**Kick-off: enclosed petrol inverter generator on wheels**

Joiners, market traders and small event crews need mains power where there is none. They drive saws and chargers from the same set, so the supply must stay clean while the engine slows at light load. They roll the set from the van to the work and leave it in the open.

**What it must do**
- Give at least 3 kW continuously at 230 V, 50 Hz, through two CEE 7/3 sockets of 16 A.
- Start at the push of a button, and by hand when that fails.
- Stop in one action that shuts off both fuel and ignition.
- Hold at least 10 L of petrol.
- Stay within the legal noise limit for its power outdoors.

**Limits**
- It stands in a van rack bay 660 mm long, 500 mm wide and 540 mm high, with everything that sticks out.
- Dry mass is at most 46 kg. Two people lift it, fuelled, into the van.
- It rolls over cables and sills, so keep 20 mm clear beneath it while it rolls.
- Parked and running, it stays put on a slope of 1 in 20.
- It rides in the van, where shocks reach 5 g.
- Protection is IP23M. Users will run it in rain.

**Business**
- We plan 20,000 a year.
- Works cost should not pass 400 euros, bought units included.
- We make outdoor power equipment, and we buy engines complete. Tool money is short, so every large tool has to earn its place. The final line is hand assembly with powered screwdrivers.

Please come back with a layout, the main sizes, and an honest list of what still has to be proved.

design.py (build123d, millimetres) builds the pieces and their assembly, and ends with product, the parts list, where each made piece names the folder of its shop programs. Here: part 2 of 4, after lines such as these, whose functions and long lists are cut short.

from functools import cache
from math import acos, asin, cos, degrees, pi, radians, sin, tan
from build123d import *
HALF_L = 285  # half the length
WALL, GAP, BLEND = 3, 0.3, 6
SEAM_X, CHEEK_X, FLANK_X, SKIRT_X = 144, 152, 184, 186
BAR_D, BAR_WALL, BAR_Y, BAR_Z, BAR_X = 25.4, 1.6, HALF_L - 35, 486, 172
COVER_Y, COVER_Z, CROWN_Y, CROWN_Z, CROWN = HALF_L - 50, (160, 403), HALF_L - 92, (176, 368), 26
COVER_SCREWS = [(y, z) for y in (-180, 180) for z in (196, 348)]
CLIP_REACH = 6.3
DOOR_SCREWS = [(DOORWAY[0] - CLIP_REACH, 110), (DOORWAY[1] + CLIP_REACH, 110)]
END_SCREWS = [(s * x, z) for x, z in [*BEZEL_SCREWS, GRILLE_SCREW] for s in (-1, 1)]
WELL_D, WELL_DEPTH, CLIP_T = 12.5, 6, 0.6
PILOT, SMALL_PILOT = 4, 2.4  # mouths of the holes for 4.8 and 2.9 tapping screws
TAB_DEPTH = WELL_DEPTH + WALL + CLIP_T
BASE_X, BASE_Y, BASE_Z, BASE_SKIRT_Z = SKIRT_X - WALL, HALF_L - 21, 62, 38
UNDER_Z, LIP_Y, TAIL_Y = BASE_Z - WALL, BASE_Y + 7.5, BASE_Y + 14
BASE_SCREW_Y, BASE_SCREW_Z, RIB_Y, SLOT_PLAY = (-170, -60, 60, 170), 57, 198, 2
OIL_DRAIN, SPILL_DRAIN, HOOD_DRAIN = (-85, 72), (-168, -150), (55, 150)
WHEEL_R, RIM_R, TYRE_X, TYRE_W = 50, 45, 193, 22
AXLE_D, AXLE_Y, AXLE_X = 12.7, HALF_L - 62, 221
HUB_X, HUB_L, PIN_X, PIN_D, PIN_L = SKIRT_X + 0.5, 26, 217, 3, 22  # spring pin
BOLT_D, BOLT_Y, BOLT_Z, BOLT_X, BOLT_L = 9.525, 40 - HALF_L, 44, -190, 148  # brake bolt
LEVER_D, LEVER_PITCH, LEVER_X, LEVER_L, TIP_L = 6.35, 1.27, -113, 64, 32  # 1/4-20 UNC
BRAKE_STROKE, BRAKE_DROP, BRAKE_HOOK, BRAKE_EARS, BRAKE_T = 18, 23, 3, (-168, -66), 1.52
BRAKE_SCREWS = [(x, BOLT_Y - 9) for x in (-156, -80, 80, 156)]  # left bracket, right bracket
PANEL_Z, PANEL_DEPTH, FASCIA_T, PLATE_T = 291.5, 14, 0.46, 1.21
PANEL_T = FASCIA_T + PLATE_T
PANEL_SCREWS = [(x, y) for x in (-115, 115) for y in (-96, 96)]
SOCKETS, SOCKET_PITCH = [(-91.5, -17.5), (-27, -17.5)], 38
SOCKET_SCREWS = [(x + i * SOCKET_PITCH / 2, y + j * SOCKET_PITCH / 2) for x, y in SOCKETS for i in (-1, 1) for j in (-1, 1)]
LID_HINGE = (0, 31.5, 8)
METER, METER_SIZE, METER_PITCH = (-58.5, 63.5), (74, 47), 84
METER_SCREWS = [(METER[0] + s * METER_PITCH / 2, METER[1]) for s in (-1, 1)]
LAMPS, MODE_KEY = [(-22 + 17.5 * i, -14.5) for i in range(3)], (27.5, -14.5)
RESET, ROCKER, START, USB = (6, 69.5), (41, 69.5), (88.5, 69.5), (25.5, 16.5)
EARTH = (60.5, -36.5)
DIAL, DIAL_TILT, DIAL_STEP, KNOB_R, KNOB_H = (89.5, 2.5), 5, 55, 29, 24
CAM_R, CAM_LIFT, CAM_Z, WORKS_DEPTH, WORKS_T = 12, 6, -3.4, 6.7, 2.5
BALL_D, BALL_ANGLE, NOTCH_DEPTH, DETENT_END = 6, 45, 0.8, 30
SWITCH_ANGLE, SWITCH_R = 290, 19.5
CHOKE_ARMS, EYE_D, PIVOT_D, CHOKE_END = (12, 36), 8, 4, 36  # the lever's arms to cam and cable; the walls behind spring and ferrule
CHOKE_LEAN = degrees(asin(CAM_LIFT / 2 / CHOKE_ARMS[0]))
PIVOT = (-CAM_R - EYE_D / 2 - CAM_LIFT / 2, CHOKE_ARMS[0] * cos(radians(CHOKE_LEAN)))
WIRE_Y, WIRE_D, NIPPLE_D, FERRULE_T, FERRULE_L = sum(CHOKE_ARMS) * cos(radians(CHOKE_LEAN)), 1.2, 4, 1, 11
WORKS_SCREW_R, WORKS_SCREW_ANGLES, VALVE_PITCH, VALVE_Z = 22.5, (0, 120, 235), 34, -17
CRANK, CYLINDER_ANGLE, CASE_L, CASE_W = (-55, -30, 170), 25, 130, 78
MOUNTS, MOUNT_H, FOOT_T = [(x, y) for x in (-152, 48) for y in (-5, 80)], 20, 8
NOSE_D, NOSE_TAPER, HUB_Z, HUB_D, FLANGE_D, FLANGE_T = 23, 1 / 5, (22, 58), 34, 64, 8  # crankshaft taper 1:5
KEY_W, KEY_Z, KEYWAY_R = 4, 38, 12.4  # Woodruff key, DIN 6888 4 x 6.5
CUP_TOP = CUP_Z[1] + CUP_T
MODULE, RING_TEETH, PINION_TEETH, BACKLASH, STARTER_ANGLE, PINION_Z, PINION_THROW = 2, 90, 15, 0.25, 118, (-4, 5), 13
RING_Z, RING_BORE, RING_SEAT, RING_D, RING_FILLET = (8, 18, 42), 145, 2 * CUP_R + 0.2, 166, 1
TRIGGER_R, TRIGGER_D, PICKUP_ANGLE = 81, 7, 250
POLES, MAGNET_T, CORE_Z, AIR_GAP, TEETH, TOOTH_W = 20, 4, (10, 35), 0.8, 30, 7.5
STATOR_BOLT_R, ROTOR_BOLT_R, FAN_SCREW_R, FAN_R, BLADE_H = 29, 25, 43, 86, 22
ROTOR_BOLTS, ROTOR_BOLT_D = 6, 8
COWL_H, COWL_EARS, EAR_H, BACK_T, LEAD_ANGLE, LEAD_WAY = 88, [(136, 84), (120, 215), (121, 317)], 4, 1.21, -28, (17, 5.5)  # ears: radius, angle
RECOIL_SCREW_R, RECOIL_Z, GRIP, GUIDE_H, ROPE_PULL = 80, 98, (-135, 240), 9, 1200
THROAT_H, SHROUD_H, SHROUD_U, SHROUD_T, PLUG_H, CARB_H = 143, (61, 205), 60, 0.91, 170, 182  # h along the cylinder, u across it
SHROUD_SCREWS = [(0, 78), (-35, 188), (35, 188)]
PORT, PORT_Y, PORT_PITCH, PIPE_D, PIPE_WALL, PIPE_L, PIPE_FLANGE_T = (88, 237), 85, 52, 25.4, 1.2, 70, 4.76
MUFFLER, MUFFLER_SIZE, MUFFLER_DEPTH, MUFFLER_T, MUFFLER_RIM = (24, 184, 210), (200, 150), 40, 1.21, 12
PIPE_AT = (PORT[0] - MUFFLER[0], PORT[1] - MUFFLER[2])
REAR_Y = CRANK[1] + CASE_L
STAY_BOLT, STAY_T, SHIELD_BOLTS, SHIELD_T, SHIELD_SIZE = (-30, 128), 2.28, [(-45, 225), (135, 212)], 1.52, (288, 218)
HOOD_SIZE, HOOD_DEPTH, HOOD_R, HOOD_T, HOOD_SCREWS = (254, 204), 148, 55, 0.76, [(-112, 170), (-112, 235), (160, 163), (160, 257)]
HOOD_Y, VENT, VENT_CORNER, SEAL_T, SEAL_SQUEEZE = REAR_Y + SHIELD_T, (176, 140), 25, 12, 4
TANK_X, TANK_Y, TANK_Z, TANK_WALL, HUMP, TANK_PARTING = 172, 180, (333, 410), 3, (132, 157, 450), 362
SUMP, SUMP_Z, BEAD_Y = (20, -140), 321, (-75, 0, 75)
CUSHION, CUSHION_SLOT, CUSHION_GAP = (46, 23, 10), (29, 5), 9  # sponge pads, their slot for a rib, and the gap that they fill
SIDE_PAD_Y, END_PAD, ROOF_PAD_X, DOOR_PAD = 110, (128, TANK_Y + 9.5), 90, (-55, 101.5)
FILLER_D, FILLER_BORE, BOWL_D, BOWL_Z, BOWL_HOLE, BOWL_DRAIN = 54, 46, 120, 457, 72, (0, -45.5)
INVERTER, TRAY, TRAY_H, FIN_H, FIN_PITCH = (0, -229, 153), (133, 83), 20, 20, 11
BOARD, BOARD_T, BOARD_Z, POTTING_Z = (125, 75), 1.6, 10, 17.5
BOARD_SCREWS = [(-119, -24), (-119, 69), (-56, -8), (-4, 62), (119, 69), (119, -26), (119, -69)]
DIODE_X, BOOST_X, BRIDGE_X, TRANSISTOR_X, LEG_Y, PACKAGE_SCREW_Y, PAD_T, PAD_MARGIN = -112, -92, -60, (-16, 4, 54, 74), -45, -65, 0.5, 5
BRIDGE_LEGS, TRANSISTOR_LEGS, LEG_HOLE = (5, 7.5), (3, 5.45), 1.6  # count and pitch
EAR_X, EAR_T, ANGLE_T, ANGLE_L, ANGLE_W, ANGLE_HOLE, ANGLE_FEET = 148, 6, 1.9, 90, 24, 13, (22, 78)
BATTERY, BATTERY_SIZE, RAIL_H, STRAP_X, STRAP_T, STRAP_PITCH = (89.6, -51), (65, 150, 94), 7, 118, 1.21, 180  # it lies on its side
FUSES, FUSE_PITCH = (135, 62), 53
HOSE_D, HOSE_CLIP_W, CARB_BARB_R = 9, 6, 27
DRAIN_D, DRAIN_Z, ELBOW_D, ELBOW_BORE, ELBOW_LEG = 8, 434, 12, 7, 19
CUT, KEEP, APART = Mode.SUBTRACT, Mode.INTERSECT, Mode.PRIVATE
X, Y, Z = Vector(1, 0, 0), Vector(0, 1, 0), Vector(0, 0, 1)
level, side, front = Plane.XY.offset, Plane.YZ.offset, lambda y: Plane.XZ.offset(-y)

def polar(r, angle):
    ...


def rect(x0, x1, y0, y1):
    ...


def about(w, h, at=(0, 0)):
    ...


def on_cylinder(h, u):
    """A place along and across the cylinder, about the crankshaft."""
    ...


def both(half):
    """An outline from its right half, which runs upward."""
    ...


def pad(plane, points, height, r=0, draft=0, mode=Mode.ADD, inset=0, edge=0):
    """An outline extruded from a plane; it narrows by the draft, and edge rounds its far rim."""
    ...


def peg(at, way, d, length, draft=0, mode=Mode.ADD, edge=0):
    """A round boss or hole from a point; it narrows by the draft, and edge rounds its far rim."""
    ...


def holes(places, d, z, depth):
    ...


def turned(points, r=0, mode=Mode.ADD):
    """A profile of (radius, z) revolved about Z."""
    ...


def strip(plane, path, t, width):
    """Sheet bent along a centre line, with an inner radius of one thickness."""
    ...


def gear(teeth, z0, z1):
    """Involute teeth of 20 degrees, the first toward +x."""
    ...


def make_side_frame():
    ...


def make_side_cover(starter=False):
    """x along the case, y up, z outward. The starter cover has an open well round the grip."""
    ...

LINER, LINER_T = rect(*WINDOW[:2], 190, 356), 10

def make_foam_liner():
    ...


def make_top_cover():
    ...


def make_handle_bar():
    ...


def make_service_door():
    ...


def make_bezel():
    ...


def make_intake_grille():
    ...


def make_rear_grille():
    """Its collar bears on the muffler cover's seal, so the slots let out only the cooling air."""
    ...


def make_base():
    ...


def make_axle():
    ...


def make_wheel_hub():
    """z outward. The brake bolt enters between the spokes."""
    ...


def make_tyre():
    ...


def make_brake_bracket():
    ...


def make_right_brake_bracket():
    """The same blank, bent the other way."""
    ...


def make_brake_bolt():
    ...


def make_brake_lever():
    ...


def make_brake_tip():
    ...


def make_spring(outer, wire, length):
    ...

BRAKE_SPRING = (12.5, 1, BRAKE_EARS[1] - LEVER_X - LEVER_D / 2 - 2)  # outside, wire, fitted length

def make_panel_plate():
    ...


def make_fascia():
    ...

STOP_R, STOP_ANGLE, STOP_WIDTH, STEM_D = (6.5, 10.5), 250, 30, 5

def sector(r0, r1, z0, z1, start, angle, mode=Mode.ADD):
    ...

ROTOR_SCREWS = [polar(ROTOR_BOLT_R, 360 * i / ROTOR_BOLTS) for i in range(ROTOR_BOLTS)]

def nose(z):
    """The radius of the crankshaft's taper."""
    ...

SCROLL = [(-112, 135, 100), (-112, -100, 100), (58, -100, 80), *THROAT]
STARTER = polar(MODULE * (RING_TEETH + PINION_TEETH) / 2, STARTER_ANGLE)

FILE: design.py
def make_fan_cover():
    """A scroll that widens clockwise to the cylinder."""
    with BuildPart() as p:
        pad(level(BACK_T), SCROLL, COWL_H - BACK_T, draft=1.5, edge=8)
        for r, angle in COWL_EARS:
            with Locations(Rot(0, 0, angle)):
                pad(level(BACK_T), [(r - 14, -13), (r + 9, -9, 8), (r + 9, 9, 8), (r - 14, 13)], EAR_H, draft=1)
                peg((r, 0, BACK_T), Z, 9, EAR_H, mode=CUT)
        pad(level(BACK_T), SCROLL, COWL_H - BACK_T - WALL, 0, 1.5, CUT, WALL, 8 - WALL)
        peg((0, 0, COWL_H), -Z, 116, WALL, mode=CUT)
        with Locations(Rot(0, 0, LEAD_ANGLE)):
            pad(level(BACK_T), about(30, LEAD_WAY[0], (115, 0)), LEAD_WAY[1], draft=5, mode=CUT)  # way out for the stator's leads
        with PolarLocations(RECOIL_SCREW_R, 3, 90):
            peg((0, 0, COWL_H), Z, 10, RECOIL_Z - COWL_H, 1)
            peg((0, 0, RECOIL_Z), -Z, PILOT, RECOIL_Z - COWL_H + WALL, 0.6, CUT)
    return p.part


SHROUD_PATH, SHROUD_W = [(SHROUD_H[0], SHROUD_U + SHROUD_T / 2), (SHROUD_H[1], SHROUD_U + SHROUD_T / 2), (SHROUD_H[1], GAP)], CASE_L - 1
ROCKER_BOX, PLUG_HOLE = (40.5, 38.5, 14), 17  # half length, half width and corner of the way round the valve cover


def make_shroud(plug=False):
    """Half of the jacket round barrel and head: x along the crankshaft, y along the cylinder."""
    with BuildPart() as p:
        strip(side(-SHROUD_W / 2), SHROUD_PATH, SHROUD_T, SHROUD_W)
        pad(front(SHROUD_H[1] + 1), about(2 * ROCKER_BOX[0], 2 * ROCKER_BOX[1]), 2, ROCKER_BOX[2], mode=CUT)
        holes(SHROUD_SCREWS, 7, SHROUD_U + SHROUD_T, SHROUD_T)
        if plug:
            holes([(0, PLUG_H)], PLUG_HOLE, SHROUD_U + SHROUD_T, SHROUD_T)
    return p.part


# ---------------------------------------------------------------- exhaust
MUFFLER_EDGE = about(MUFFLER_SIZE[0] + 2 * MUFFLER_RIM, MUFFLER_SIZE[1] + 2 * MUFFLER_RIM)
BAFFLE_HOLES = [(x, y) for x in range(-30, 31, 20) for y in (-50, -30)]
SHELL_FORM, HOOD_FORM = (MUFFLER_SIZE, MUFFLER_DEPTH, 35, MUFFLER_T), (HOOD_SIZE, HOOD_DEPTH, HOOD_R, HOOD_T)


def drawn(size, depth, r, t, inset=0):
    """A drawn form on its flange: outside at inset 0, inside at one thickness."""
    with BuildPart() as p:
        pad(level(t - inset), about(*size), depth - t, r, 0, inset=inset, edge=12 - inset)
        pad(level(t - inset), about(size[0] + 120, size[1] + 120), -20)
        fillet([e for e in p.edges().filter_by_position(Axis.Z, t - inset, t - inset) if e.length < size[0]], 4 + inset)
    return p.part


def make_muffler_shell():
    with BuildPart() as p:
        add(drawn(*SHELL_FORM))
        add(drawn(*SHELL_FORM, MUFFLER_T), mode=CUT)
        pad(level(0), MUFFLER_EDGE, MUFFLER_DEPTH, 35 + MUFFLER_RIM, mode=KEEP)
        peg((*PIPE_AT, MUFFLER_DEPTH), -Z, PIPE_D + 0.3, 2, mode=CUT)
    return p.part


def make_baffle():
    with BuildPart() as p:
        pad(level(-MUFFLER_T / 2), MUFFLER_EDGE, MUFFLER_T, 35 + MUFFLER_RIM)
        with Locations(*BAFFLE_HOLES):
            peg((0, 0, -1), Z, 10, 2, mode=CUT)
    return p.part


def make_exhaust_pipe():
    with BuildPart() as p:
        turned(rect(PIPE_D / 2 - PIPE_WALL, PIPE_D / 2, 0, PIPE_L))
    return p.part


PIPE_FLANGE = about(42, PORT_PITCH + 24)


def make_exhaust_flange(t=PIPE_FLANGE_T):
    with BuildPart() as p:
        pad(level(0), PIPE_FLANGE, t, 16)
        for y, d in ((0, PIPE_D + 0.3), (-PORT_PITCH / 2, 9), (PORT_PITCH / 2, 9)):
            peg((0, y, 0), Z, d, t, mode=CUT)
    return p.part


MUFFLER_FACE = MUFFLER[1] - MUFFLER_T / 2 - MUFFLER_DEPTH
STAY_PATH, STAY_W = [(HOOD_Y + STAY_T / 2, STAY_BOLT[1] - 12), (HOOD_Y + STAY_T / 2, 160), (MUFFLER_FACE - STAY_T / 2, 160), (MUFFLER_FACE - STAY_T / 2, 200)], 30
STUDS = [(PORT[0], PORT[1] + s * PORT_PITCH / 2) for s in (-1, 1)]


def make_muffler_stay():
    with BuildPart() as p:
        strip(side(-STAY_W / 2), STAY_PATH, STAY_T, STAY_W)
        peg((0, HOOD_Y, STAY_BOLT[1]), Y, 9, STAY_T, mode=CUT)
    return p.part


SHIELD, SHIELD_R = about(*SHIELD_SIZE, (MUFFLER[0], MUFFLER[2])), 62
SHIELD_WINDOW = [(CRANK[0] + x, CRANK[2] + z) for x, z in (on_cylinder(*p) for p in ((75, -56), (180, -56), (180, -30), (198, -30), (198, 56), (75, 56)))]
SHIELD_HOLES = [(SHIELD_BOLTS + HOOD_SCREWS[:2], 7), (HOOD_SCREWS[2:], 8.75), ([STAY_BOLT], 9)]
HOOD_HOLES = [(x - MUFFLER[0], MUFFLER[2] - z) for x, z in HOOD_SCREWS]


def make_heat_shield():
    """The bulkhead behind the engine: the cylinder's air passes its window into the muffler cover."""
    with BuildPart() as p:
        pad(level(0), SHIELD, SHIELD_T, SHIELD_R)
        pad(level(0), SHIELD_WINDOW, SHIELD_T, 6, mode=CUT)
        for places, d in SHIELD_HOLES:
            holes(places, d, SHIELD_T, SHIELD_T)
    return p.part


def make_muffler_cover():
    with BuildPart() as p:
        add(drawn(*HOOD_FORM))
        add(drawn(*HOOD_FORM, HOOD_T), mode=CUT)
        pad(level(0), about(*SHIELD_SIZE), HOOD_DEPTH, SHIELD_R, mode=KEEP)
        pad(level(HOOD_DEPTH), about(*VENT), -HOOD_T, VENT_CORNER, mode=CUT)
        holes(HOOD_HOLES, 7, HOOD_T, HOOD_T)
        peg((HOOD_DRAIN[0] - MUFFLER[0], HOOD_SIZE[1] / 2 + 1, HOOD_DRAIN[1] - HOOD_Y), -Y, 8, 3, mode=CUT)  # drain
    return p.part


def make_duct_seal():
    with BuildPart() as p:
        pad(level(0), about(*VENT), SEAL_T, VENT_CORNER, inset=-1 - SEAL_T)
        pad(level(0), about(*VENT), SEAL_T, VENT_CORNER, mode=CUT, inset=-1)
    return p.part


def make_sponge_pad():
    with BuildPart() as p:
        pad(level(0), about(*CUSHION[:2]), CUSHION[2], 3)
        pad(level(0), about(*CUSHION_SLOT), CUSHION[2], mode=CUT)
    return p.part


def make_block(length, width, height):
    with BuildPart() as p:
        pad(level(0), about(length, width), height)
    return p.part


# ---------------------------------------------------------------- fuel, inverter, battery
SPIGOT_D, SPIGOT_L, OUTLET_D = 22, 14, 12


@cache
def tank_body(inset):
    with BuildPart() as p:
        for z in TANK_Z:
            pad(level(TANK_PARTING), about(2 * TANK_X, 2 * TANK_Y), z - TANK_PARTING + (inset if z < TANK_PARTING else -inset), 30, 2, inset=inset, edge=15 - inset)
        pad(level(TANK_Z[1] - 10), about(2 * HUMP[0], 2 * HUMP[1]), HUMP[2] - TANK_Z[1] + 10 - inset, 30, 4, inset=inset, edge=15 - inset)
        roof = p.faces().filter_by(Plane.XY).sort_by(Axis.Z)[-2]
        fillet(roof.inner_wires()[0].edges(), 5 + inset)
        peg((0, 10 - TANK_Y, TANK_PARTING), -Y, SPIGOT_D - 2 * inset, SPIGOT_L + 10)
        fillet([e for e in p.edges(Select.LAST) if abs(e.center().Y + TANK_Y) < WALL + 1 and e.geom_type != GeomType.LINE], 2 + inset)
        peg((*SUMP, TANK_Z[0] + 4), -Z, 48 - 2 * inset, TANK_Z[0] + 4 - SUMP_Z - inset, 20, edge=6 - inset)
        fillet(p.edges(Select.LAST).group_by(Axis.Z)[-1], 2 + inset)
        with Locations(*[(0, y) for y in BEAD_Y]):  # beads stiffen the floor between the shelves
            pad(level(TANK_Z[0]), about(290, 22), 12 + inset, 10, 15, CUT, -inset, 4 + inset)
        fillet(p.edges(Select.LAST).group_by(Axis.Z)[0], 6 - inset)
        skin = Shell(p.faces())
        pad(level(HUMP[2]), rect(-13, 13, -TANK_Y, BOWL_DRAIN[1] + 11), -25 - inset, 10, 8, CUT, -inset, 4 + inset)  # channel for the drain hose
        fillet([e for e in p.edges(Select.LAST) if skin.distance_to(e @ 0.5) < 0.01 and abs(e.center().X) < 17], 4 - inset)
    return p.part


def make_fuel_tank():
    with BuildPart() as p:
        add(tank_body(0))
        add(tank_body(TANK_WALL), mode=CUT)
        peg((0, 0, HUMP[2]), -Z, FILLER_BORE, TANK_WALL + 1, mode=CUT)
        peg((*SUMP, SUMP_Z), Z, OUTLET_D, TANK_WALL + 1, mode=CUT)
    return p.part


def make_filler_collar():
    with BuildPart() as p:
        turned([(FILLER_D / 2 - 0.6, BOWL_Z - 3), (FILLER_D / 2 + 2.5, BOWL_Z - 3), (FILLER_D / 2 + 2.5, BOWL_Z), (42, BOWL_Z), (42, BOWL_Z + 2), (FILLER_D / 2 - 0.6, BOWL_Z + 3)])
    return p.part


TO247_X = (DIODE_X, BOOST_X, *TRANSISTOR_X)
PACKAGE_SCREWS = [(x, PACKAGE_SCREW_Y) for x in (BRIDGE_X, *TO247_X)]

EAR_HOLES = [(s * EAR_X, BASE_Z + z - INVERTER[2]) for s in (-1, 1) for z in ANGLE_FEET]
CASE_EARTH = (EAR_X, 45)
CASE_TAPS = [(BOARD_SCREWS, 4, BOARD_Z, 8), (PACKAGE_SCREWS, 3, 0, 6), ([*EAR_HOLES, CASE_EARTH], 5, EAR_T - WALL, EAR_T)]  # places, thread, mouth, length
TRAY_INSIDE = about(2 * TRAY[0] - 6, 2 * TRAY[1] - 6)


def make_inverter_case(tapped=True):
    """Fins toward -z, the board above the floor at z = 0."""
    with BuildPart() as p:
        pad(level(-WALL), about(2 * TRAY[0], 2 * TRAY[1]), TRAY_H + WALL, 6, 2)
        pad(level(TRAY_H), TRAY_INSIDE, -TRAY_H, 3, 3, CUT, edge=1.5)
        with GridLocations(FIN_PITCH, 1, 23, 1):
            pad(level(-WALL), about(3.6, 2 * TRAY[1] - 6), -FIN_H, 1.5, 2.3)
        with Locations(*BOARD_SCREWS):
            peg((0, 0, 0), Z, 8.6, BOARD_Z, 3)
        with Locations(*PACKAGE_SCREWS):
            peg((0, 0, -WALL), -Z, 8, 8, 3)
        with Locations(*[(x - 4.5 * x / EAR_X, y) for x, y in (*EAR_HOLES, CASE_EARTH)]):
            pad(level(-WALL), about(25, 18), EAR_T, 2, 3)
        for tap in CASE_TAPS * tapped:
            holes(*tap)
    return p.part


def make_inverter_board():
    with BuildPart() as p:
        pad(level(0), about(2 * BOARD[0], 2 * BOARD[1]), BOARD_T, 2)
        holes(BOARD_SCREWS, 4.3, BOARD_T, BOARD_T)
        for x, (legs, pitch) in [(BRIDGE_X, BRIDGE_LEGS), *[(x, TRANSISTOR_LEGS) for x in TO247_X]]:
            holes([(x + pitch * (i - legs // 2), LEG_Y) for i in range(legs)], LEG_HOLE, BOARD_T, BOARD_T)
    return p.part


THERMAL_PAD = rect(DIODE_X - 8 - PAD_MARGIN, TRANSISTOR_X[-1] + 8 + PAD_MARGIN, PACKAGE_SCREW_Y - 5.5 - PAD_MARGIN, LEG_Y + 1 + PAD_MARGIN)


def make_thermal_pad():
    with BuildPart() as p:
        pad(level(0), THERMAL_PAD, PAD_T, 2)
        with Locations(*PACKAGE_SCREWS):
            peg((0, 0, 0), Z, 3.2, PAD_T, mode=CUT)
    return p.part


def make_potting(*contents):
    """Poured to above the board. It cures soft, so it follows case and board as they warm and cool."""
    with BuildPart() as p:
        pad(level(TRAY_H), TRAY_INSIDE, -TRAY_H, 3, 3, edge=1.5)
        split(bisect_by=level(POTTING_Z), keep=Keep.BOTTOM)
        add(contents, mode=CUT)
    return Part([p.solids().sort_by(SortBy.VOLUME)[-1]])


ANGLE_START, ANGLE_TIP = 10, 12
STRAP_TOP, STRAP_LEG = RAIL_H + BATTERY_SIZE[0] + CUSHION[2] - 2, BATTERY_SIZE[1] / 2 + 1.1
STRAP_PATH, STRAP_W = both([(STRAP_PITCH / 2 + 8, STRAP_T / 2), (STRAP_LEG, STRAP_T / 2), (STRAP_LEG, STRAP_TOP + STRAP_T / 2)]), 20


def make_inverter_bracket():
    """A gusset with two like flanges; turned over, it serves the other side."""
    t, a, b = ANGLE_T, ANGLE_START, ANGLE_L
    with BuildPart() as p:
        pad(side(0), [(2 * t, a), (a, 2 * t), (b, 2 * t), (b, ANGLE_TIP), (ANGLE_TIP, b), (2 * t, b)], t)
        for plane in (level(a), front(b)):
            strip(plane, [(t / 2, 3 * t), (t / 2, t / 2), (ANGLE_W, t / 2)], t, b - a)
        for d in ANGLE_FEET:
            peg((ANGLE_HOLE, 0, d), Y, 5.8, t, mode=CUT)
            peg((ANGLE_HOLE, d, 0), Z, 5.8, t, mode=CUT)
    return p.part


def make_battery_strap():
    with BuildPart() as p:
        strip(side(-STRAP_W / 2), STRAP_PATH, STRAP_T, STRAP_W)
        for s in (-1, 1):
            peg((0, s * STRAP_PITCH / 2, 0), Z, 5.8, STRAP_T, mode=CUT)
    return p.part


# ---------------------------------------------------------------- standard parts
def make_pan_screw(d, length, head, height):
    with BuildPart() as p:
        turned([(0, -length), (d / 2, -length), (d / 2, 0), (head / 2, 0), (head / 2, height, height * 0.6), (0, height)])
        with PolarLocations(0, 2, 0, 180):
            pad(level(height), about(head * 0.5, head * 0.13), -height * 0.55, mode=CUT)
    return p.part


def hexagon(af, z0, z1, mode=Mode.ADD):
    pad(level(z0), [polar(af / 2 / cos(radians(30)), 60 * i) for i in range(6)], z1 - z0, mode=mode)


def make_socket_screw(d, length, head, height, key):
    with BuildPart() as p:
        turned([(0, -length), (d / 2, -length), (d / 2, 0), (head / 2, 0), (head / 2, height, 0.5), (0, height)])
        hexagon(key, height / 2, height, CUT)
    return p.part


def make_bolt(d, length, af, height):
    with BuildPart() as p:
        hexagon(af, 0, height)
        peg((0, 0, 0), -Z, d, length)
    return p.part


def make_shoulder_screw():
    with BuildPart() as p:
        turned([(0, -12), (3, -12), (3, 0), (4, 0), (4, EAR_H), (7.5, EAR_H), (7.5, EAR_H + 1.2), (0, EAR_H + 1.2)])
        hexagon(10, EAR_H, EAR_H + 6)
    return p.part


def make_nut(d, af, height):
    with BuildPart() as p:
        hexagon(af, 0, height)
        peg((0, 0, 0), Z, d, height, mode=CUT)
    return p.part


def make_ring(bore, outside, height):
    with BuildPart() as p:
        turned(rect(bore / 2, outside / 2, 0, height))
    return p.part


def make_clinch_nut():
    with BuildPart() as p:
        turned([(3, -0.9), (4.35, -0.9), (4.35, 0), (5.5, 0), (5.5, 4), (3, 4)])
    return p.part


def make_rod(d, length):
    with BuildPart() as p:
        peg((0, 0, 0), -Z, d, length)
    return p.part


LUG_T, LUG_L, STAR_T = 0.8, 18, 0.7


def make_ring_lug():
    with BuildPart() as p:
        pad(level(0), rect(0, 11, -2, 2), LUG_T)
        peg((0, 0, 0), Z, 12, LUG_T)
        peg((10, 0, 2.5), X, 5, LUG_L - 10)
        peg((0, 0, 0), Z, 6.4, LUG_T, mode=CUT)
    return p.part


def make_u_nut():
    with BuildPart() as p:
        pad(front(6), rect(-CLIP_REACH - CLIP_T, 5, -2 * CLIP_T - WALL, 0), 12)
        pad(front(6), rect(-CLIP_REACH, 5, -CLIP_T - WALL, -CLIP_T), 12, mode=CUT)
        peg((0, 0, -CLIP_T - WALL), -Z, 7.5, 4.2)
        holes([(0, 0)], 5, 0, 8)
        holes([(0, 0)], 6, 0, CLIP_T)
    return p.part


def make_mount():
    with BuildPart() as p:
        turned([(0, -16), (4, -16), (4, 0), (15, 0), (15, 2), (13, MOUNT_H / 2, 20), (15, MOUNT_H - 2), (15, MOUNT_H), (4, MOUNT_H), (4, MOUNT_H + 20), (0, MOUNT_H + 20)])
    return p.part


def make_key():
    with BuildPart() as p:
        peg((KEYWAY_R + 1.2, -KEY_W / 2, KEY_Z), Y, 16, KEY_W)
        split(bisect_by=side(KEYWAY_R - 0.3), keep=Keep.BOTTOM)
    return p.part


def make_ball():
    with BuildPart() as p:
        Sphere(BALL_D / 2)
    return p.part


def make_magnet():
    with BuildPart() as p:
        sector(RING_BORE / 2 - MAGNET_T, RING_BORE / 2 - 0.03, *CORE_Z, -7.5, 15)
    return p.part


# ---------------------------------------------------------------- bought units on the panel
def tags(places, z):
    """Push-on terminals behind a unit."""
    with Locations(*places):
        pad(level(z), about(0.8, 4.8), -TAG_L)


TAG_L, SOCKET_BACK, METER_BACK, BUTTON_BACK, ROCKER_BACK = 6, -26, -22, -22, -12
SOCKET_TAGS, PAIR, METER_TAGS = [(-10, 0), (10, 0), (0, -13)], [(-3, 0), (3, 0)], [(x, 0) for x in (-28, -16, 0, 7, 14, 21, 28)]


def make_socket():
    with BuildPart() as p:
        pad(level(0), about(51, 51), 3, 3.5)
        peg((0, 0, SOCKET_BACK), Z, 43, 8 - SOCKET_BACK)
        holes([(0, 0)], 39, 8, 17.5)
        holes([(-9.5, 0), (9.5, 0)], 5.5, -9.5, 15)  # CEE 7/3 pin holes, 19 apart
        holes(about(SOCKET_PITCH, SOCKET_PITCH), 4.4, 3, 3)
        for x in (-13.5, 11):
            pad(side(x), [(23.5, 0), (LID_HINGE[1] + 4.5, 0), (LID_HINGE[1] + 4.5, 12.5, 4), (26, 12.5, 3), (25, 5)], 2.5)
        peg((-12, *LID_HINGE[1:]), X, 2.5, 24)
        tags(SOCKET_TAGS, SOCKET_BACK)
    return p.part


def make_socket_lid():
    with BuildPart() as p:
        turned([(0, 8), (24.8, 8), (24.8, 10.2, 1), (12, 12.4, 30), (0, 12.8)])
        holes(about(SOCKET_PITCH, SOCKET_PITCH), 8.4, 14, 7)
        pad(level(8), rect(-10, 10, -26.5, 22), 7.5, 2, 6, edge=1.2)
        pad(side(-10.7), [(20, 9), (LID_HINGE[1], 9), (LID_HINGE[1], 12.3), (20, 14)], 21.4)
        peg((-10.7, *LID_HINGE[1:]), X, 8.6, 21.4)
        peg((-11, *LID_HINGE[1:]), X, 2.7, 22, mode=CUT)
    return p.part


DISPLAY = about(46, 18, (0, 5))


def make_meter():
    with BuildPart() as p:
        pad(level(METER_BACK), about(*METER_SIZE), 2.5 - METER_BACK, 2.5, edge=0.8)
        pad(level(-PANEL_T), about(METER_PITCH + 9, 10), -5, 4)
        holes([(s * METER_PITCH / 2, 0) for s in (-1, 1)], 3, -PANEL_T, 5)
        pad(level(2.5), DISPLAY, -1.5, 2, mode=CUT)
        holes(LAMPS, 4, 2.5, 1.5)
        holes([MODE_KEY], 10, 2.5, 1.5)
        tags(METER_TAGS, METER_BACK)
    return p.part


def make_display():
    with BuildPart() as p:
        pad(level(1), DISPLAY, 1.2, 2)
    return p.part


def make_stud(d, z0, z1):
    with BuildPart() as p:
        peg((0, 0, z0), Z, d, z1 - z0, edge=min(d / 4, (z1 - z0) / 3))
    return p.part


def make_button(rim, thread, cap):
    with BuildPart() as p:
        turned([(0, BUTTON_BACK), (thread / 2, BUTTON_BACK), (thread / 2, 0), (rim / 2, 0), (rim / 2, 1.5), (cap / 2 + 1.2, 5), (cap / 2 + 0.1, 5), (cap / 2 + 0.1, 0.5), (0, 0.5)])
        tags(PAIR, BUTTON_BACK)
    return p.part


def make_rocker_switch():
    with BuildPart() as p:
        pad(level(0), about(15, 21), 2, 0.8)
        pad(level(0), about(12.7, 18.9), ROCKER_BACK, 1)
        for s in (-1, 1):  # snap tabs
            pad(side(-2), [(s * 9, -PANEL_T - 0.05), (s * 10.1, -PANEL_T - 0.05), (s * 9, -8)], 4)
        pad(level(2), about(10.6, 16.4), -8, mode=CUT)
        peg((-6, 0, 0), X, 2, 12)
        tags(PAIR, ROCKER_BACK)
    return p.part


def make_rocker():
    with BuildPart() as p:
        pad(side(-5.1), [(-6.8, -1), (0, -3), (6.8, -3), (7, 5.8, 0.5), (0, 3.2, 10), (-7.4, 2.6, 0.5)], 10.2)
        peg((-6, 0, 0), X, 2.2, 12, mode=CUT)
    return p.part


USB_HINGE = (0, 20, 5)


def make_usb_outlet():
    with BuildPart() as p:
        pad(level(0), about(28, 28), 4, 6, edge=1.2)
        peg((0, 0, 0), -Z, 20, -BUTTON_BACK)
        pad(level(4), about(12.5, 5.1, (0, 3)), -10, mode=CUT)  # USB-A
        pad(level(4), about(8.3, 2.6, (0, -4.5)), -7, 1.2, mode=CUT)  # USB-C
        pad(side(-2), [(12, 0), (22.5, 0), (22.5, 7, 2), (15, 7, 2), (12, 3)], 4)
        peg((-5.5, *USB_HINGE[1:]), X, 2, 11)
        tags(PAIR, BUTTON_BACK)
    return p.part


def make_usb_cap():
    with BuildPart() as p:
        pad(level(4), about(22, 22), 3.5, 4.5, edge=1.2)
        pad(level(7.5), about(17, 5), 3.5, 1.5, 5, edge=1)
        for x in (-5.3, 2.3):
            pad(side(x), [(9, 4.3), (15, 4.3), (17, 1.5), (23.5, 1.5, 3), (23.5, 8.5, 3), (9, 8)], 3)
        peg((-6, *USB_HINGE[1:]), X, 2.2, 12, mode=CUT)
    return p.part


VALVE_PORTS = [(-20, 0, VALVE_Z - 14), (20, 0, VALVE_Z - 14)]


def make_fuel_valve():
    with BuildPart() as p:
        pad(level(VALVE_Z), about(10, VALVE_PITCH + 8), -2, 4)
        peg((0, 0, VALVE_Z), -Z, 22, 22, edge=2)
        peg(VALVE_PORTS[0], X, 6, 40)
        holes([(0, s * VALVE_PITCH / 2) for s in (-1, 1)], 3.2, VALVE_Z, 2)
        holes([(0, 0)], STEM_D + 0.1, VALVE_Z, 8)
    return p.part


def make_valve_stem():
    with BuildPart() as p:
        peg((0, 0, VALVE_Z - 8), Z, STEM_D, -VALVE_Z - 1.5)
        pad(level(-9.5), about(STEM_D - 0.6, 2.5), 6)
    return p.part


def make_stop_switch():
    with BuildPart() as p:
        pad(level(-WORKS_DEPTH), rect(SWITCH_R, SWITCH_R + 10, -10, 10), 6.5)
        holes([(SWITCH_R + 7.5, s * 4.75) for s in (-1, 1)], 2.4, 0, WORKS_DEPTH)
        peg((SWITCH_R, 0, CAM_Z), X, 2.6, 4, mode=CUT)
        for s in (-1, 0, 1):  # common, open and shut contact
            pad(level(CAM_Z - 1.4), about(4, 0.6, (SWITCH_R + 12, 8 * s)), 2.8)
    return p.part


def make_choke_wire():
    """The barrel nipple at the wire's end; it turns in the lever's eye."""
    with BuildPart() as p:
        peg((0, 0, -NIPPLE_D / 2), Z, NIPPLE_D, NIPPLE_D)
    return p.part


def make_choke_ferrule():
    """The end of the sheath; its groove lies in the housing's wall."""
    with BuildPart() as p:
        turned([(0.7, -FERRULE_T), (3, -FERRULE_T), (3, -0.05), (1.5, -0.05), (1.5, 2.6), (2.5, 2.6), (2.5, FERRULE_L), (0.7, FERRULE_L)])
    return p.part


def make_plunger():
    with BuildPart() as p:
        peg((SWITCH_R + 3.8, 0, CAM_Z), -X, 2.5, SWITCH_R + 3.8 - CAM_R - CAM_LIFT, edge=1.1)
    return p.part


# ---------------------------------------------------------------- other bought units
def on_engine(x, y, z):
    """A place in the product, in the engine's own coordinates."""
    return x - CRANK[0], z - CRANK[2], CRANK[1] - y


CYLINDER = Plane(origin=(0, 0, -CASE_L / 2), x_dir=polar(1, CYLINDER_ANGLE + 90), z_dir=polar(1, CYLINDER_ANGLE))
CARB, RELAY = polar(CARB_H, CYLINDER_ANGLE), (STARTER[0] - 38, STARTER[1] + 12)
JACKETS = [Plane(CYLINDER.origin, x_dir=Z * s, z_dir=CYLINDER.x_dir * s) for s in (1, -1)]  # upper and lower shroud
ENGINE_TAPS = [*[((*polar(STATOR_BOLT_R, 120 * i), CORE_Z[0]), -Z, 5, 14) for i in range(3)], *[((*polar(*ear), 0), -Z, 6, 14) for ear in COWL_EARS],
               *[(on_engine(x, PORT_Y, z), Z, 8, 18) for x, z in STUDS], (on_engine(STAY_BOLT[0], REAR_Y, STAY_BOLT[1]), Z, 8, 20),
               *[(on_engine(x, REAR_Y, z), Z, 6, 14) for x, z in SHIELD_BOLTS + HOOD_SCREWS[:2]],
               *[(tuple(half.from_local_coords((*at, SHROUD_U))), -half.z_dir, 6, 14) for half in JACKETS for at in SHROUD_SCREWS]]  # mouth, way, thread, length


def make_engine():
    foot = BASE_Z + MOUNT_H - CRANK[2]
    with BuildPart() as p:
        pad(level(0), rect(-CASE_W, CASE_W, foot, 80), -CASE_L, 25, edge=6)
        pad(front(foot), rect(-112, 118, 5 - CASE_L, -5), -FOOT_T, 12)
        turned([(0, 0), (36, 0), (36, CORE_Z[0]), (23, CORE_Z[0]), (23, 20), (0, 20)])
        for r, angle in COWL_EARS:
            pad(Plane.XY.rotated((0, 0, angle)), rect(40, r + 8, -8, 8), -14, 7)
        peg((*polar(TRIGGER_R, PICKUP_ANGLE), 0), Z, 12, RING_Z[0] - 1)  # ignition pick-up
        peg(CYLINDER.from_local_coords((0, 0, 60)), CYLINDER.z_dir, 82, 80)
        with Locations(*[CYLINDER.z_dir * h for h in range(92, 135, 8)]):
            pad(CYLINDER, about(104, 98), 2.5, 12)  # cooling fins
        pad(CYLINDER.offset(138), about(100, 100), 62, 8)  # head, and the ways between its fins
        with Locations(*[CYLINDER.z_dir * h + CYLINDER.x_dir * u for h in range(142, 175, 8) for u in (-45, 45)]):
            pad(CYLINDER, about(20, 104), 5.5, mode=CUT)
        pad(CYLINDER.offset(200), about(76, 80), 18, 14, 5, edge=6)  # valve cover
        for y, h in SHROUD_SCREWS:  # bosses for the shrouds and the bulkhead
            peg(CYLINDER.from_local_coords((-SHROUD_U, y, h)), CYLINDER.x_dir, 14, 2 * SHROUD_U)
        peg(on_engine(SHIELD_BOLTS[1][0], REAR_Y, SHIELD_BOLTS[1][1]), Z, 14, REAR_Y - PORT_Y + 5)
        peg(CYLINDER.from_local_coords((-48, 0, PLUG_H)), -CYLINDER.x_dir, 16, 24, edge=4)  # spark plug cap
        pad(Plane.XY.rotated((0, 0, CYLINDER_ANGLE)), rect(THROAT_H - 4, SHROUD_H[1] - 1, 0.5 - SHROUD_U, SHROUD_U - 0.5), -WALL, 2)  # carburettor's insulator
        peg((*CARB, -16), Z, 32, 62)  # carburettor, with its bowl and air box
        peg((*CARB, 22), -Y, 33, 46, edge=8)
        peg((*CARB, 22), X, 6, CARB_BARB_R)  # fuel barb
        pad(level(45).rotated((0, 0, CYLINDER_ANGLE)), rect(162, 215, -45, 45), 70, 10, edge=6)
        peg((*STARTER, -120), Z, 56, 120, edge=5)  # starter motor and its relay
        peg((*RELAY, -90), Z, 28, 60, edge=3)
        holes([STARTER], 38, 0, 1 - PINION_Z[0])
        holes([STARTER], 12.1, 0, 40)
        peg((-72, -64, -67), (*polar(1, 155), 0), 24, 30, edge=3)  # oil filler and drain plug
        peg(on_engine(*OIL_DRAIN, CRANK[2] + foot), -Y, 16, 9, edge=1)
        holes([(0, 0)], 25.1, 20, 60)
        peg(on_engine(PORT[0], PORT_Y, PORT[1]), Z, 22, 25, mode=CUT)
        with Locations(*[on_engine(*at, BASE_Z) for at in MOUNTS]):
            peg((0, 0, 0), Y, 8.5, MOUNT_H + FOOT_T, mode=CUT)
        add([Solid.make_cylinder(d / 2, length, Plane(at, z_dir=way)) for at, way, d, length in ENGINE_TAPS], mode=CUT)
    return p.part


MODULE_TAGS = [(y, -67) for y in (-68, -58, -48)]  # stop, oil lamp, charge winding


def make_ignition_module():
    with BuildPart() as p:
        pad(side(CASE_W), about(30, 36, MODULE_TAGS[1]), 14, 3)
        for at in MODULE_TAGS:
            pad(side(CASE_W + 14), about(0.8, 4.8, at), TAG_L)
    return p.part


def make_crankshaft():
    with BuildPart() as p:
        turned([(0, -40), (12.5, -40), (12.5, 20), (nose(20), 20), (nose(HUB_Z[1] - 1), HUB_Z[1] - 1), (7, HUB_Z[1] - 1), (7, 76), (0, 76)])
        add(make_key(), mode=CUT)
    return p.part


def make_pinion():
    with BuildPart() as p:
        gear(PINION_TEETH, *PINION_Z)
        peg((0, 0, PINION_Z[0]), -Z, 12, 36)
    return p.part


def make_stator():
    tip, half = RING_BORE / 2 - MAGNET_T - AIR_GAP, TOOTH_W / 2
    with BuildPart() as p:
        turned(rect(23.05, 41, *CORE_Z))
        with PolarLocations(0, TEETH):
            pad(level(CORE_Z[0]), [(40, -half), (tip - 3, -half), (tip - 0.3, -5.5), (tip, 0), (tip - 0.3, 5.5), (tip - 3, half), (40, half)], CORE_Z[1] - CORE_Z[0])
            pad(side(51), rect(-half - 1.4, half + 1.4, CORE_Z[0] - 5, CORE_Z[1] + 5), tip - 54, 3.5)  # coil
        holes([polar(STATOR_BOLT_R, 120 * i) for i in range(3)], 5.5, CORE_Z[1], 30)
    return p.part

def make_starter_cup():
    with BuildPart() as p:
        turned([(HUB_D / 2 + 0.1, CUP_TOP), (35, CUP_TOP), (35, RECOIL_Z), (33.5, RECOIL_Z), (33.5, CUP_TOP + 1.5), (HUB_D / 2 + 0.1, CUP_TOP + 1.5)])
        holes(ROTOR_SCREWS, ROTOR_BOLT_D + 1, CUP_TOP + 2, 2)
        with PolarLocations(0, 6):
            pad(level(RECOIL_Z - 9), about(6, 16, (33, 0)), 7, mode=CUT)  # windows for the pawls
    return p.part


def make_recoil_starter():
    with BuildPart() as p:
        turned([(0, COWL_H), (30, COWL_H), (30, RECOIL_Z + 3), (54, RECOIL_Z + 3), (54, 122), (68, 122), (68, COWL_H), (71, COWL_H), (71, 125, 3), (0, 125)])
        with PolarLocations(0, 30):
            pad(level(COWL_H + 15), rect(56, 75, -4.5, 4.5), 25, mode=CUT)  # air slots, too narrow for a finger
        with PolarLocations(0, 3, 90):
            pad(level(RECOIL_Z), rect(69, RECOIL_SCREW_R + 7, -7, 7), WALL, 2)
            holes([(RECOIL_SCREW_R, 0)], 5.5, RECOIL_Z + WALL, WALL)
    return p.part


def make_rope_guide():
    with BuildPart() as p:
        turned([(3, -10, 2), (6, -10), (6, 0), (11, 0), (11, GUIDE_H, 1), (3, GUIDE_H, 5)])
    return p.part


def make_starter_grip():
    with BuildPart() as p:
        pad(side(-8), both([(9, 0), (12, 11, 4), (38, 13, 3), (38, 23, 4)]), 16, edge=2)
        peg((0, 0, 0), -Z, 5.6, 8)
    return p.part


FILLER_TOP = 478


def make_filler_neck():
    with BuildPart() as p:
        turned([(FILLER_BORE / 2, HUMP[2]), (33, HUMP[2]), (33, HUMP[2] + 3), (FILLER_D / 2, HUMP[2] + 3), (FILLER_D / 2, FILLER_TOP), (FILLER_BORE / 2, FILLER_TOP)])
    return p.part


def make_fuel_cap():
    with BuildPart() as p:
        turned([(FILLER_D / 2, 463), (36, 463), (35, FILLER_TOP + 4, 3), (0, FILLER_TOP + 4), (0, FILLER_TOP), (FILLER_D / 2, FILLER_TOP)])
        with PolarLocations(40, 10):
            holes([(0, 0)], 14, FILLER_TOP + 4, 20)
    return p.part


BARB = (0, -26, -10)


def make_tank_outlet():
    with BuildPart() as p:
        turned([(0, 0), (11, 0), (11, -3), (5, -3), (5, BARB[2] - 5, 2), (0, BARB[2] - 5)])
        peg(BARB, Y, 6.6, -BARB[1])
        peg(BARB, Y, 4.4, -BARB[1], mode=CUT)
        holes([(0, 0)], 6, 0, 2.5 - BARB[2])
    return p.part


def make_drain_elbow():
    """Stretched over the bowl's spigot; the drain tube is pushed into its level leg."""
    with BuildPart() as p:
        with BuildLine(Plane.YZ):
            FilletPolyline((0, ELBOW_LEG), (0, 0), (-ELBOW_LEG, 0), radius=ELBOW_BORE)
        with BuildSketch(level(ELBOW_LEG)):
            Circle(ELBOW_D / 2)
            Circle(ELBOW_BORE / 2, mode=CUT)
        sweep()
    return p.part


def make_tank_plug():
    with BuildPart() as p:
        turned([(0, -6), (SPIGOT_D / 2 - TANK_WALL - 0.1, -6), (SPIGOT_D / 2 - TANK_WALL - 0.1, 0), (SPIGOT_D / 2, 0), (SPIGOT_D / 2, 3), (0, 3)])
    return p.part


BATTERY_TAGS = [(x, 64, BATTERY_SIZE[2] + 3.4) for x in (22, -22)]


def make_battery():
    with BuildPart() as p:
        pad(level(0), about(*BATTERY_SIZE[:2]), BATTERY_SIZE[2], 3)
        with Locations(*BATTERY_TAGS):
            pad(side(-3.15), [(0, 0.4), (-11, 0.4), (-11, -4), (-9, -4), (-9, -0.4), (0, -0.4)], 6.3)
    return p.part


FUSE_TAGS, FUSE_WAYS = [(x, 11, 9) for x in (14, 0, -14)], [((0, 4.5), (29, 9, 34)), ((0, -6), (19, 5, 19))]  # battery, panel and starter; place and size of each fuse


def make_fuse_block():
    with BuildPart() as p:
        pad(level(0), about(42, 22), 18, 2)
        pad(level(0), about(FUSE_PITCH + 11, 12), WALL, 5)
        holes([(s * FUSE_PITCH / 2, 0) for s in (-1, 1)], 5.5, WALL, WALL)
        for at, size in FUSE_WAYS:
            pad(level(18), about(*size[:2], at), -10, mode=CUT, inset=0.03)
        with Locations(*FUSE_TAGS):
            pad(level(-0.4), rect(-3.15, 3.15, 0, TAG_L), 0.8)
    return p.part


def make_package(width, legs, pitch):
    """A power semiconductor that lies on the case, its legs bent up through the board."""
    reach = LEG_Y - PACKAGE_SCREW_Y
    with BuildPart() as p:
        pad(level(0), rect(-width / 2, width / 2, -5.5, 15.5), 5)
        holes([(0, 0)], 3.6, 5, 5)
        with GridLocations(pitch, 1, legs, 1):
            pad(level(2), rect(-0.8, 0.8, 15, reach + 0.8), 0.6)
            peg((0, reach, 2), Z, LEG_HOLE - 0.2, BOARD_Z + BOARD_T - 1.5)
    return p.part


# ---------------------------------------------------------------- places
FRONT = Pos(0, -HALF_L, 0) * Rot(90, 0, 0)
HANDS = [Rot(0, 0, 0), Rot(0, 0, 180)]  # right and left, or front and rear
FLANKS = [hand * side(FLANK_X).location for hand in HANDS]
DOORS = [hand * side(SKIRT_X + TAB_DEPTH).location for hand in HANDS]
PANEL = FRONT * Pos(0, PANEL_Z, -PANEL_DEPTH)
BEHIND = Pos(0, 0, -PANEL_T) * Rot(180, 0, 0)
KNOB = PANEL * Pos(DIAL) * Rot(0, 0, DIAL_TILT)
WORKS = KNOB * Pos(0, 0, -PANEL_T)
ENGINE = Pos(CRANK) * Rot(90, 0, 0)
CASE = Plane(INVERTER, x_dir=-X, z_dir=Y).location
WHEELS = [hand * Pos(HUB_X, y, WHEEL_R) * Rot(0, 90, 0) for hand in HANDS for y in (-AXLE_Y, AXLE_Y)]
BRAKES = [Pos(-s * LEVER_X, BOLT_Y, BOLT_Z) * Rot(0, -90 * s, 0) for s in (-1, 1)]  # left and right, z inward
TO_REAR, TO_FRONT, TO_RIGHT, DOWN = Rot(-90, 0, 0), Rot(90, 0, 0), Rot(0, 90, 0), Rot(180, 0, 0)
OUTLET, FUSE_BLOCK, GUIDE = Pos(*SUMP, SUMP_Z), Pos(*FUSES, BASE_Z), FLANKS[1] * Pos(-GRIP[0], GRIP[1])
HOOD, DRAIN = Pos(MUFFLER[0], HOOD_Y, MUFFLER[2]) * TO_REAR, Pos(*BOWL_DRAIN, DRAIN_Z)
CELLS = Pos(*BATTERY, BASE_Z + RAIL_H + BATTERY_SIZE[0] / 2) * TO_RIGHT
FERRULE, CHOKE = WORKS * Pos(-CHOKE_END, WIRE_Y, CAM_Z) * Rot(0, -90, 0), WORKS * Pos(PIVOT) * Rot(0, 0, CHOKE_LEAN)
NIPPLE = CHOKE * Pos(0, CHOKE_ARMS[1], CAM_Z) * Rot(0, 0, -CHOKE_LEAN)
LUGS = [PANEL * Pos(EARTH) * BEHIND * Pos(0, 0, STAR_T + LUG_T * i) * Rot(0, 0, angle) for i, angle in enumerate((-110, -5, 32))]
ANGLES = [Pos(INVERTER[0] + s * (EAR_X - ANGLE_HOLE), INVERTER[1] + EAR_T - WALL, BASE_Z) * turn for s, turn in ((-1, Rot(-90, 0, 180)), (1, Rot(0, 0, 0)))]
# on the barbs of tank, valve and carburettor
HOSE_CLIPS = [OUTLET * Pos(BARB) * Pos(0, 3, 0) * TO_REAR, *[WORKS * Pos(port) * Rot(0, turn, 0) * Pos(0, 0, 1) for port, turn in zip(VALVE_PORTS, (90, -90))],
              ENGINE * Pos(*CARB, 22) * TO_RIGHT * Pos(0, 0, CARB_BARB_R - HOSE_CLIP_W - 2)]
# on each frame two beside the tank and two at its ends; two on its roof; one under the battery strap and one in the door
CUSHIONS = [*[hand * place for hand in HANDS for s in (-1, 1) for place in (
    Pos(FLANK_X - WALL, s * SIDE_PAD_Y, TANK_PARTING) * Rot(90, -90, 0), Pos(END_PAD[0], s * END_PAD[1], TANK_PARTING) * TO_RIGHT)],
    *[Pos(s * ROOF_PAD_X, 0, HUMP[2] + CUSHION_GAP) * Rot(180, 0, 90) for s in (-1, 1)],
    Pos(STRAP_X, BATTERY[1], BASE_Z + STRAP_TOP) * Rot(180, 0, 90), DOORS[0] * Pos(*DOOR_PAD, -WALL) * DOWN]

if __name__ == "__main__":
    frame, liner, bar, axle, hub, tyre = make_side_frame(), make_foam_liner(), make_handle_bar(), make_axle(), make_wheel_hub(), make_tyre()
    shell, pipe, bracket, socket, lid = make_muffler_shell(), make_exhaust_pipe(), make_inverter_bracket(), make_socket(), make_socket_lid()
    brake_bolt, brake_lever, brake_tip, brake_washer, brake_spring = make_brake_bolt(), make_brake_lever(), make_brake_tip(), make_ring(10.5, 20, 2), make_spring(*BRAKE_SPRING)
    door, cushion, lug, clinch, stud, shoulder_screw = make_service_door(), make_sponge_pad(), make_ring_lug(), make_clinch_nut(), make_rod(8, 30), make_shoulder_screw()
    mount, magnet, u_nut, spring_pin, transistor, lamp = make_mount(), make_magnet(), make_u_nut(), make_ring(PIN_D - 1.2, PIN_D, PIN_L), make_package(16, *TRANSISTOR_LEGS), make_stud(4, 1, 3)
    tapping, small_tapping = make_pan_screw(4.8, 16, 9.1, 4), make_pan_screw(2.9, 9.5, 5.5, 2.4)
    m5_long, m5, m4, m3 = make_pan_screw(5, 12, 9.5, 3.7), make_pan_screw(5, 8, 9.5, 3.7), make_pan_screw(4, 8, 8, 3.1), make_pan_screw(3, 10, 5.6, 2.4)
    m6, m8, stator_screw, bar_screw = make_socket_screw(6, 12, 10, 6, 5), make_bolt(8, 20, 13, 5.3), make_socket_screw(5, 35, 8.5, 5, 4), make_socket_screw(8, 20, 14, 4.4, 5)
    nut6, nut8, nut12, insert = make_nut(6, 10, 5.2), make_nut(8, 13, 9.2), make_nut(12, 18, 6), make_ring(8, BAR_D - 2 * BAR_WALL, 18)
    lock_nut, washer6, washer8, washer12 = make_nut(8, 13, 8), make_ring(6.4, 12, 1.6), make_ring(8.4, 16, 1.6), make_ring(13, 24, 2.5)
    safety_washer, rotor_screw, hose_clip = make_ring(6.4, 10, STAR_T), make_socket_screw(ROTOR_BOLT_D, 12, 13, 8, 6), make_ring(HOSE_D, HOSE_D + 1.4, HOSE_CLIP_W)
    end_places = [hand * FRONT * Pos(x, z) * Rot(0, 0, 180 * (x < 0)) for hand in HANDS for x, z in END_SCREWS]
    door_places = [place * Pos(x, z) * Rot(0, 0, 180 * (x < 0)) for place in DOORS for x, z in DOOR_SCREWS]
    inverter_case, thermal_pad, board, rectifier = make_inverter_case(), make_thermal_pad(), make_inverter_board(), make_package(35, *BRIDGE_LEGS)
    packages = [Pos(*at, PAD_T) for at in PACKAGE_SCREWS]
    package_screws, board_screws = [Pos(*at, PAD_T + 5) for at in PACKAGE_SCREWS], [Pos(*at, BOARD_Z + BOARD_T) for at in BOARD_SCREWS]
    potting = make_potting(inverter_case, thermal_pad, Pos(0, 0, BOARD_Z) * board, packages[0] * rectifier, *[place * transistor for place in packages[1:]],
                           *[place * m3 for place in package_screws], *[place * m4 for place in board_screws])
    bar_ends = [hand * Pos(BAR_X, y, BAR_Z) * TO_RIGHT for hand in HANDS for y in (-BAR_Y, BAR_Y)]
    foot_z = BASE_Z + MOUNT_H + FOOT_T
    assembly = Compound(children=[
        Location() * make_base(),  # Base-1
        *[hand * frame for hand in HANDS],  # Side frame
        FLANKS[0] * make_side_cover(),  # Side cover-1
        FLANKS[1] * make_side_cover(starter=True),  # Starter cover-1
        *[flank * Pos(0, 0, CROWN - WALL - LINER_T) * liner for flank in FLANKS],  # Foam liner
        *[flank * Pos(*at, WALL) * tapping for flank in FLANKS for at in COVER_SCREWS],  # Cover screw
        *[hand * Pos(SKIRT_X, y, BASE_SCREW_Z) * TO_RIGHT * tapping for hand in HANDS for y in BASE_SCREW_Y],  # Frame screw
        Location() * make_top_cover(),  # Top cover-1
        *[Pos(0, y, BAR_Z) * bar for y in (-BAR_Y, BAR_Y)],  # Handle bar
        *[end * DOWN * insert for end in bar_ends],  # Tube insert
        *[end * Pos(0, 0, WALL) * washer8 for end in bar_ends],  # Handle washer
        *[end * Pos(0, 0, WALL + 1.6) * bar_screw for end in bar_ends],  # Handle screw
        FRONT * make_bezel(),  # Bezel-1
        FRONT * make_intake_grille(),  # Intake grille-1
        HANDS[1] * FRONT * make_rear_grille(),  # Rear grille-1
        *[place * door for place in DOORS],  # Service door
        *[place * Pos(0, 0, -WELL_DEPTH - WALL) * u_nut for place in end_places + door_places],  # U-nut
        *[place * Pos(0, 0, -WELL_DEPTH) * m5_long for place in end_places + door_places],  # Case screw
        *[place * cushion for place in CUSHIONS],  # Sponge pad
        *[Pos(0, y, WHEEL_R) * TO_RIGHT * axle for y in (-AXLE_Y, AXLE_Y)],  # Axle
        *[wheel * Rot(0, 0, turn) * hub for wheel, turn in zip(WHEELS, (-45, -45, 45, 45))],  # Wheel hub
        *[wheel * Rot(0, 0, 45) * tyre for wheel in WHEELS],  # Tyre
        *[wheel * Pos(0, 0, PIN_X - HUB_X - PIN_D / 2 - 2.5) * washer12 for wheel in WHEELS],  # Wheel washer
        *[wheel * Pos(-PIN_L / 2, 0, PIN_X - HUB_X) * TO_RIGHT * spring_pin for wheel in WHEELS],  # Wheel pin
        Location() * make_brake_bracket(),  # Brake bracket-1
        Location() * make_right_brake_bracket(),  # Right brake bracket-1
        *[Pos(*at, UNDER_Z - BRAKE_T) * DOWN * tapping for at in BRAKE_SCREWS],  # Brake screw
        *[brake * Pos(0, 0, BOLT_X - LEVER_X) * brake_bolt for brake in BRAKES],  # Brake bolt
        *[brake * TO_FRONT * Pos(0, 0, -4) * brake_lever for brake in BRAKES],  # Brake lever
        *[brake * TO_FRONT * Pos(0, 0, LEVER_L - 1 - TIP_L) * brake_tip for brake in BRAKES],  # Brake tip
        *[brake * Pos(0, 0, LEVER_D / 2) * brake_washer for brake in BRAKES],  # Brake washer
        *[brake * Pos(0, 0, LEVER_D / 2 + 2) * brake_spring for brake in BRAKES],  # Brake spring
        PANEL * Pos(0, 0, -FASCIA_T) * make_panel_plate(),  # Panel plate-1
        PANEL * make_fascia(),  # Fascia-1
        *[PANEL * Pos(*at, -FASCIA_T) * tapping for at in PANEL_SCREWS],  # Panel screw
        *[PANEL * Pos(at) * socket for at in SOCKETS],  # Socket
        *[PANEL * Pos(at) * lid for at in SOCKETS],  # Socket lid
        *[PANEL * Pos(*at, 3) * m4 for at in SOCKET_SCREWS],  # Socket screw
        PANEL * Pos(METER) * make_meter(),  # Meter-1
        PANEL * Pos(METER) * make_display(),  # Meter display-1
        *[PANEL * Pos(METER) * Pos(at) * lamp for at in LAMPS],  # Meter lamp
        PANEL * Pos(METER) * Pos(MODE_KEY) * make_stud(10, 1, 3.2),  # Meter key-1
        *[PANEL * Pos(at) * m3 for at in METER_SCREWS],  # Meter screw
        PANEL * Pos(START) * make_button(25, 16, 16),  # Start switch-1
        PANEL * Pos(START) * make_stud(16, 2.5, 7.5),  # Start button-1
        PANEL * Pos(START) * BEHIND * make_nut(16, 24, 8),  # Start nut-1
        PANEL * Pos(RESET) * make_button(18, 12, 12),  # Reset switch-1
        PANEL * Pos(RESET) * make_stud(12, 2.5, 8.5),  # Reset button-1
        PANEL * Pos(ROCKER) * make_rocker_switch(),  # Economy switch-1
        PANEL * Pos(ROCKER) * make_rocker(),  # Economy rocker-1
        PANEL * Pos(USB) * make_usb_outlet(),  # USB outlet-1
        PANEL * Pos(USB) * make_usb_cap(),  # USB cap-1
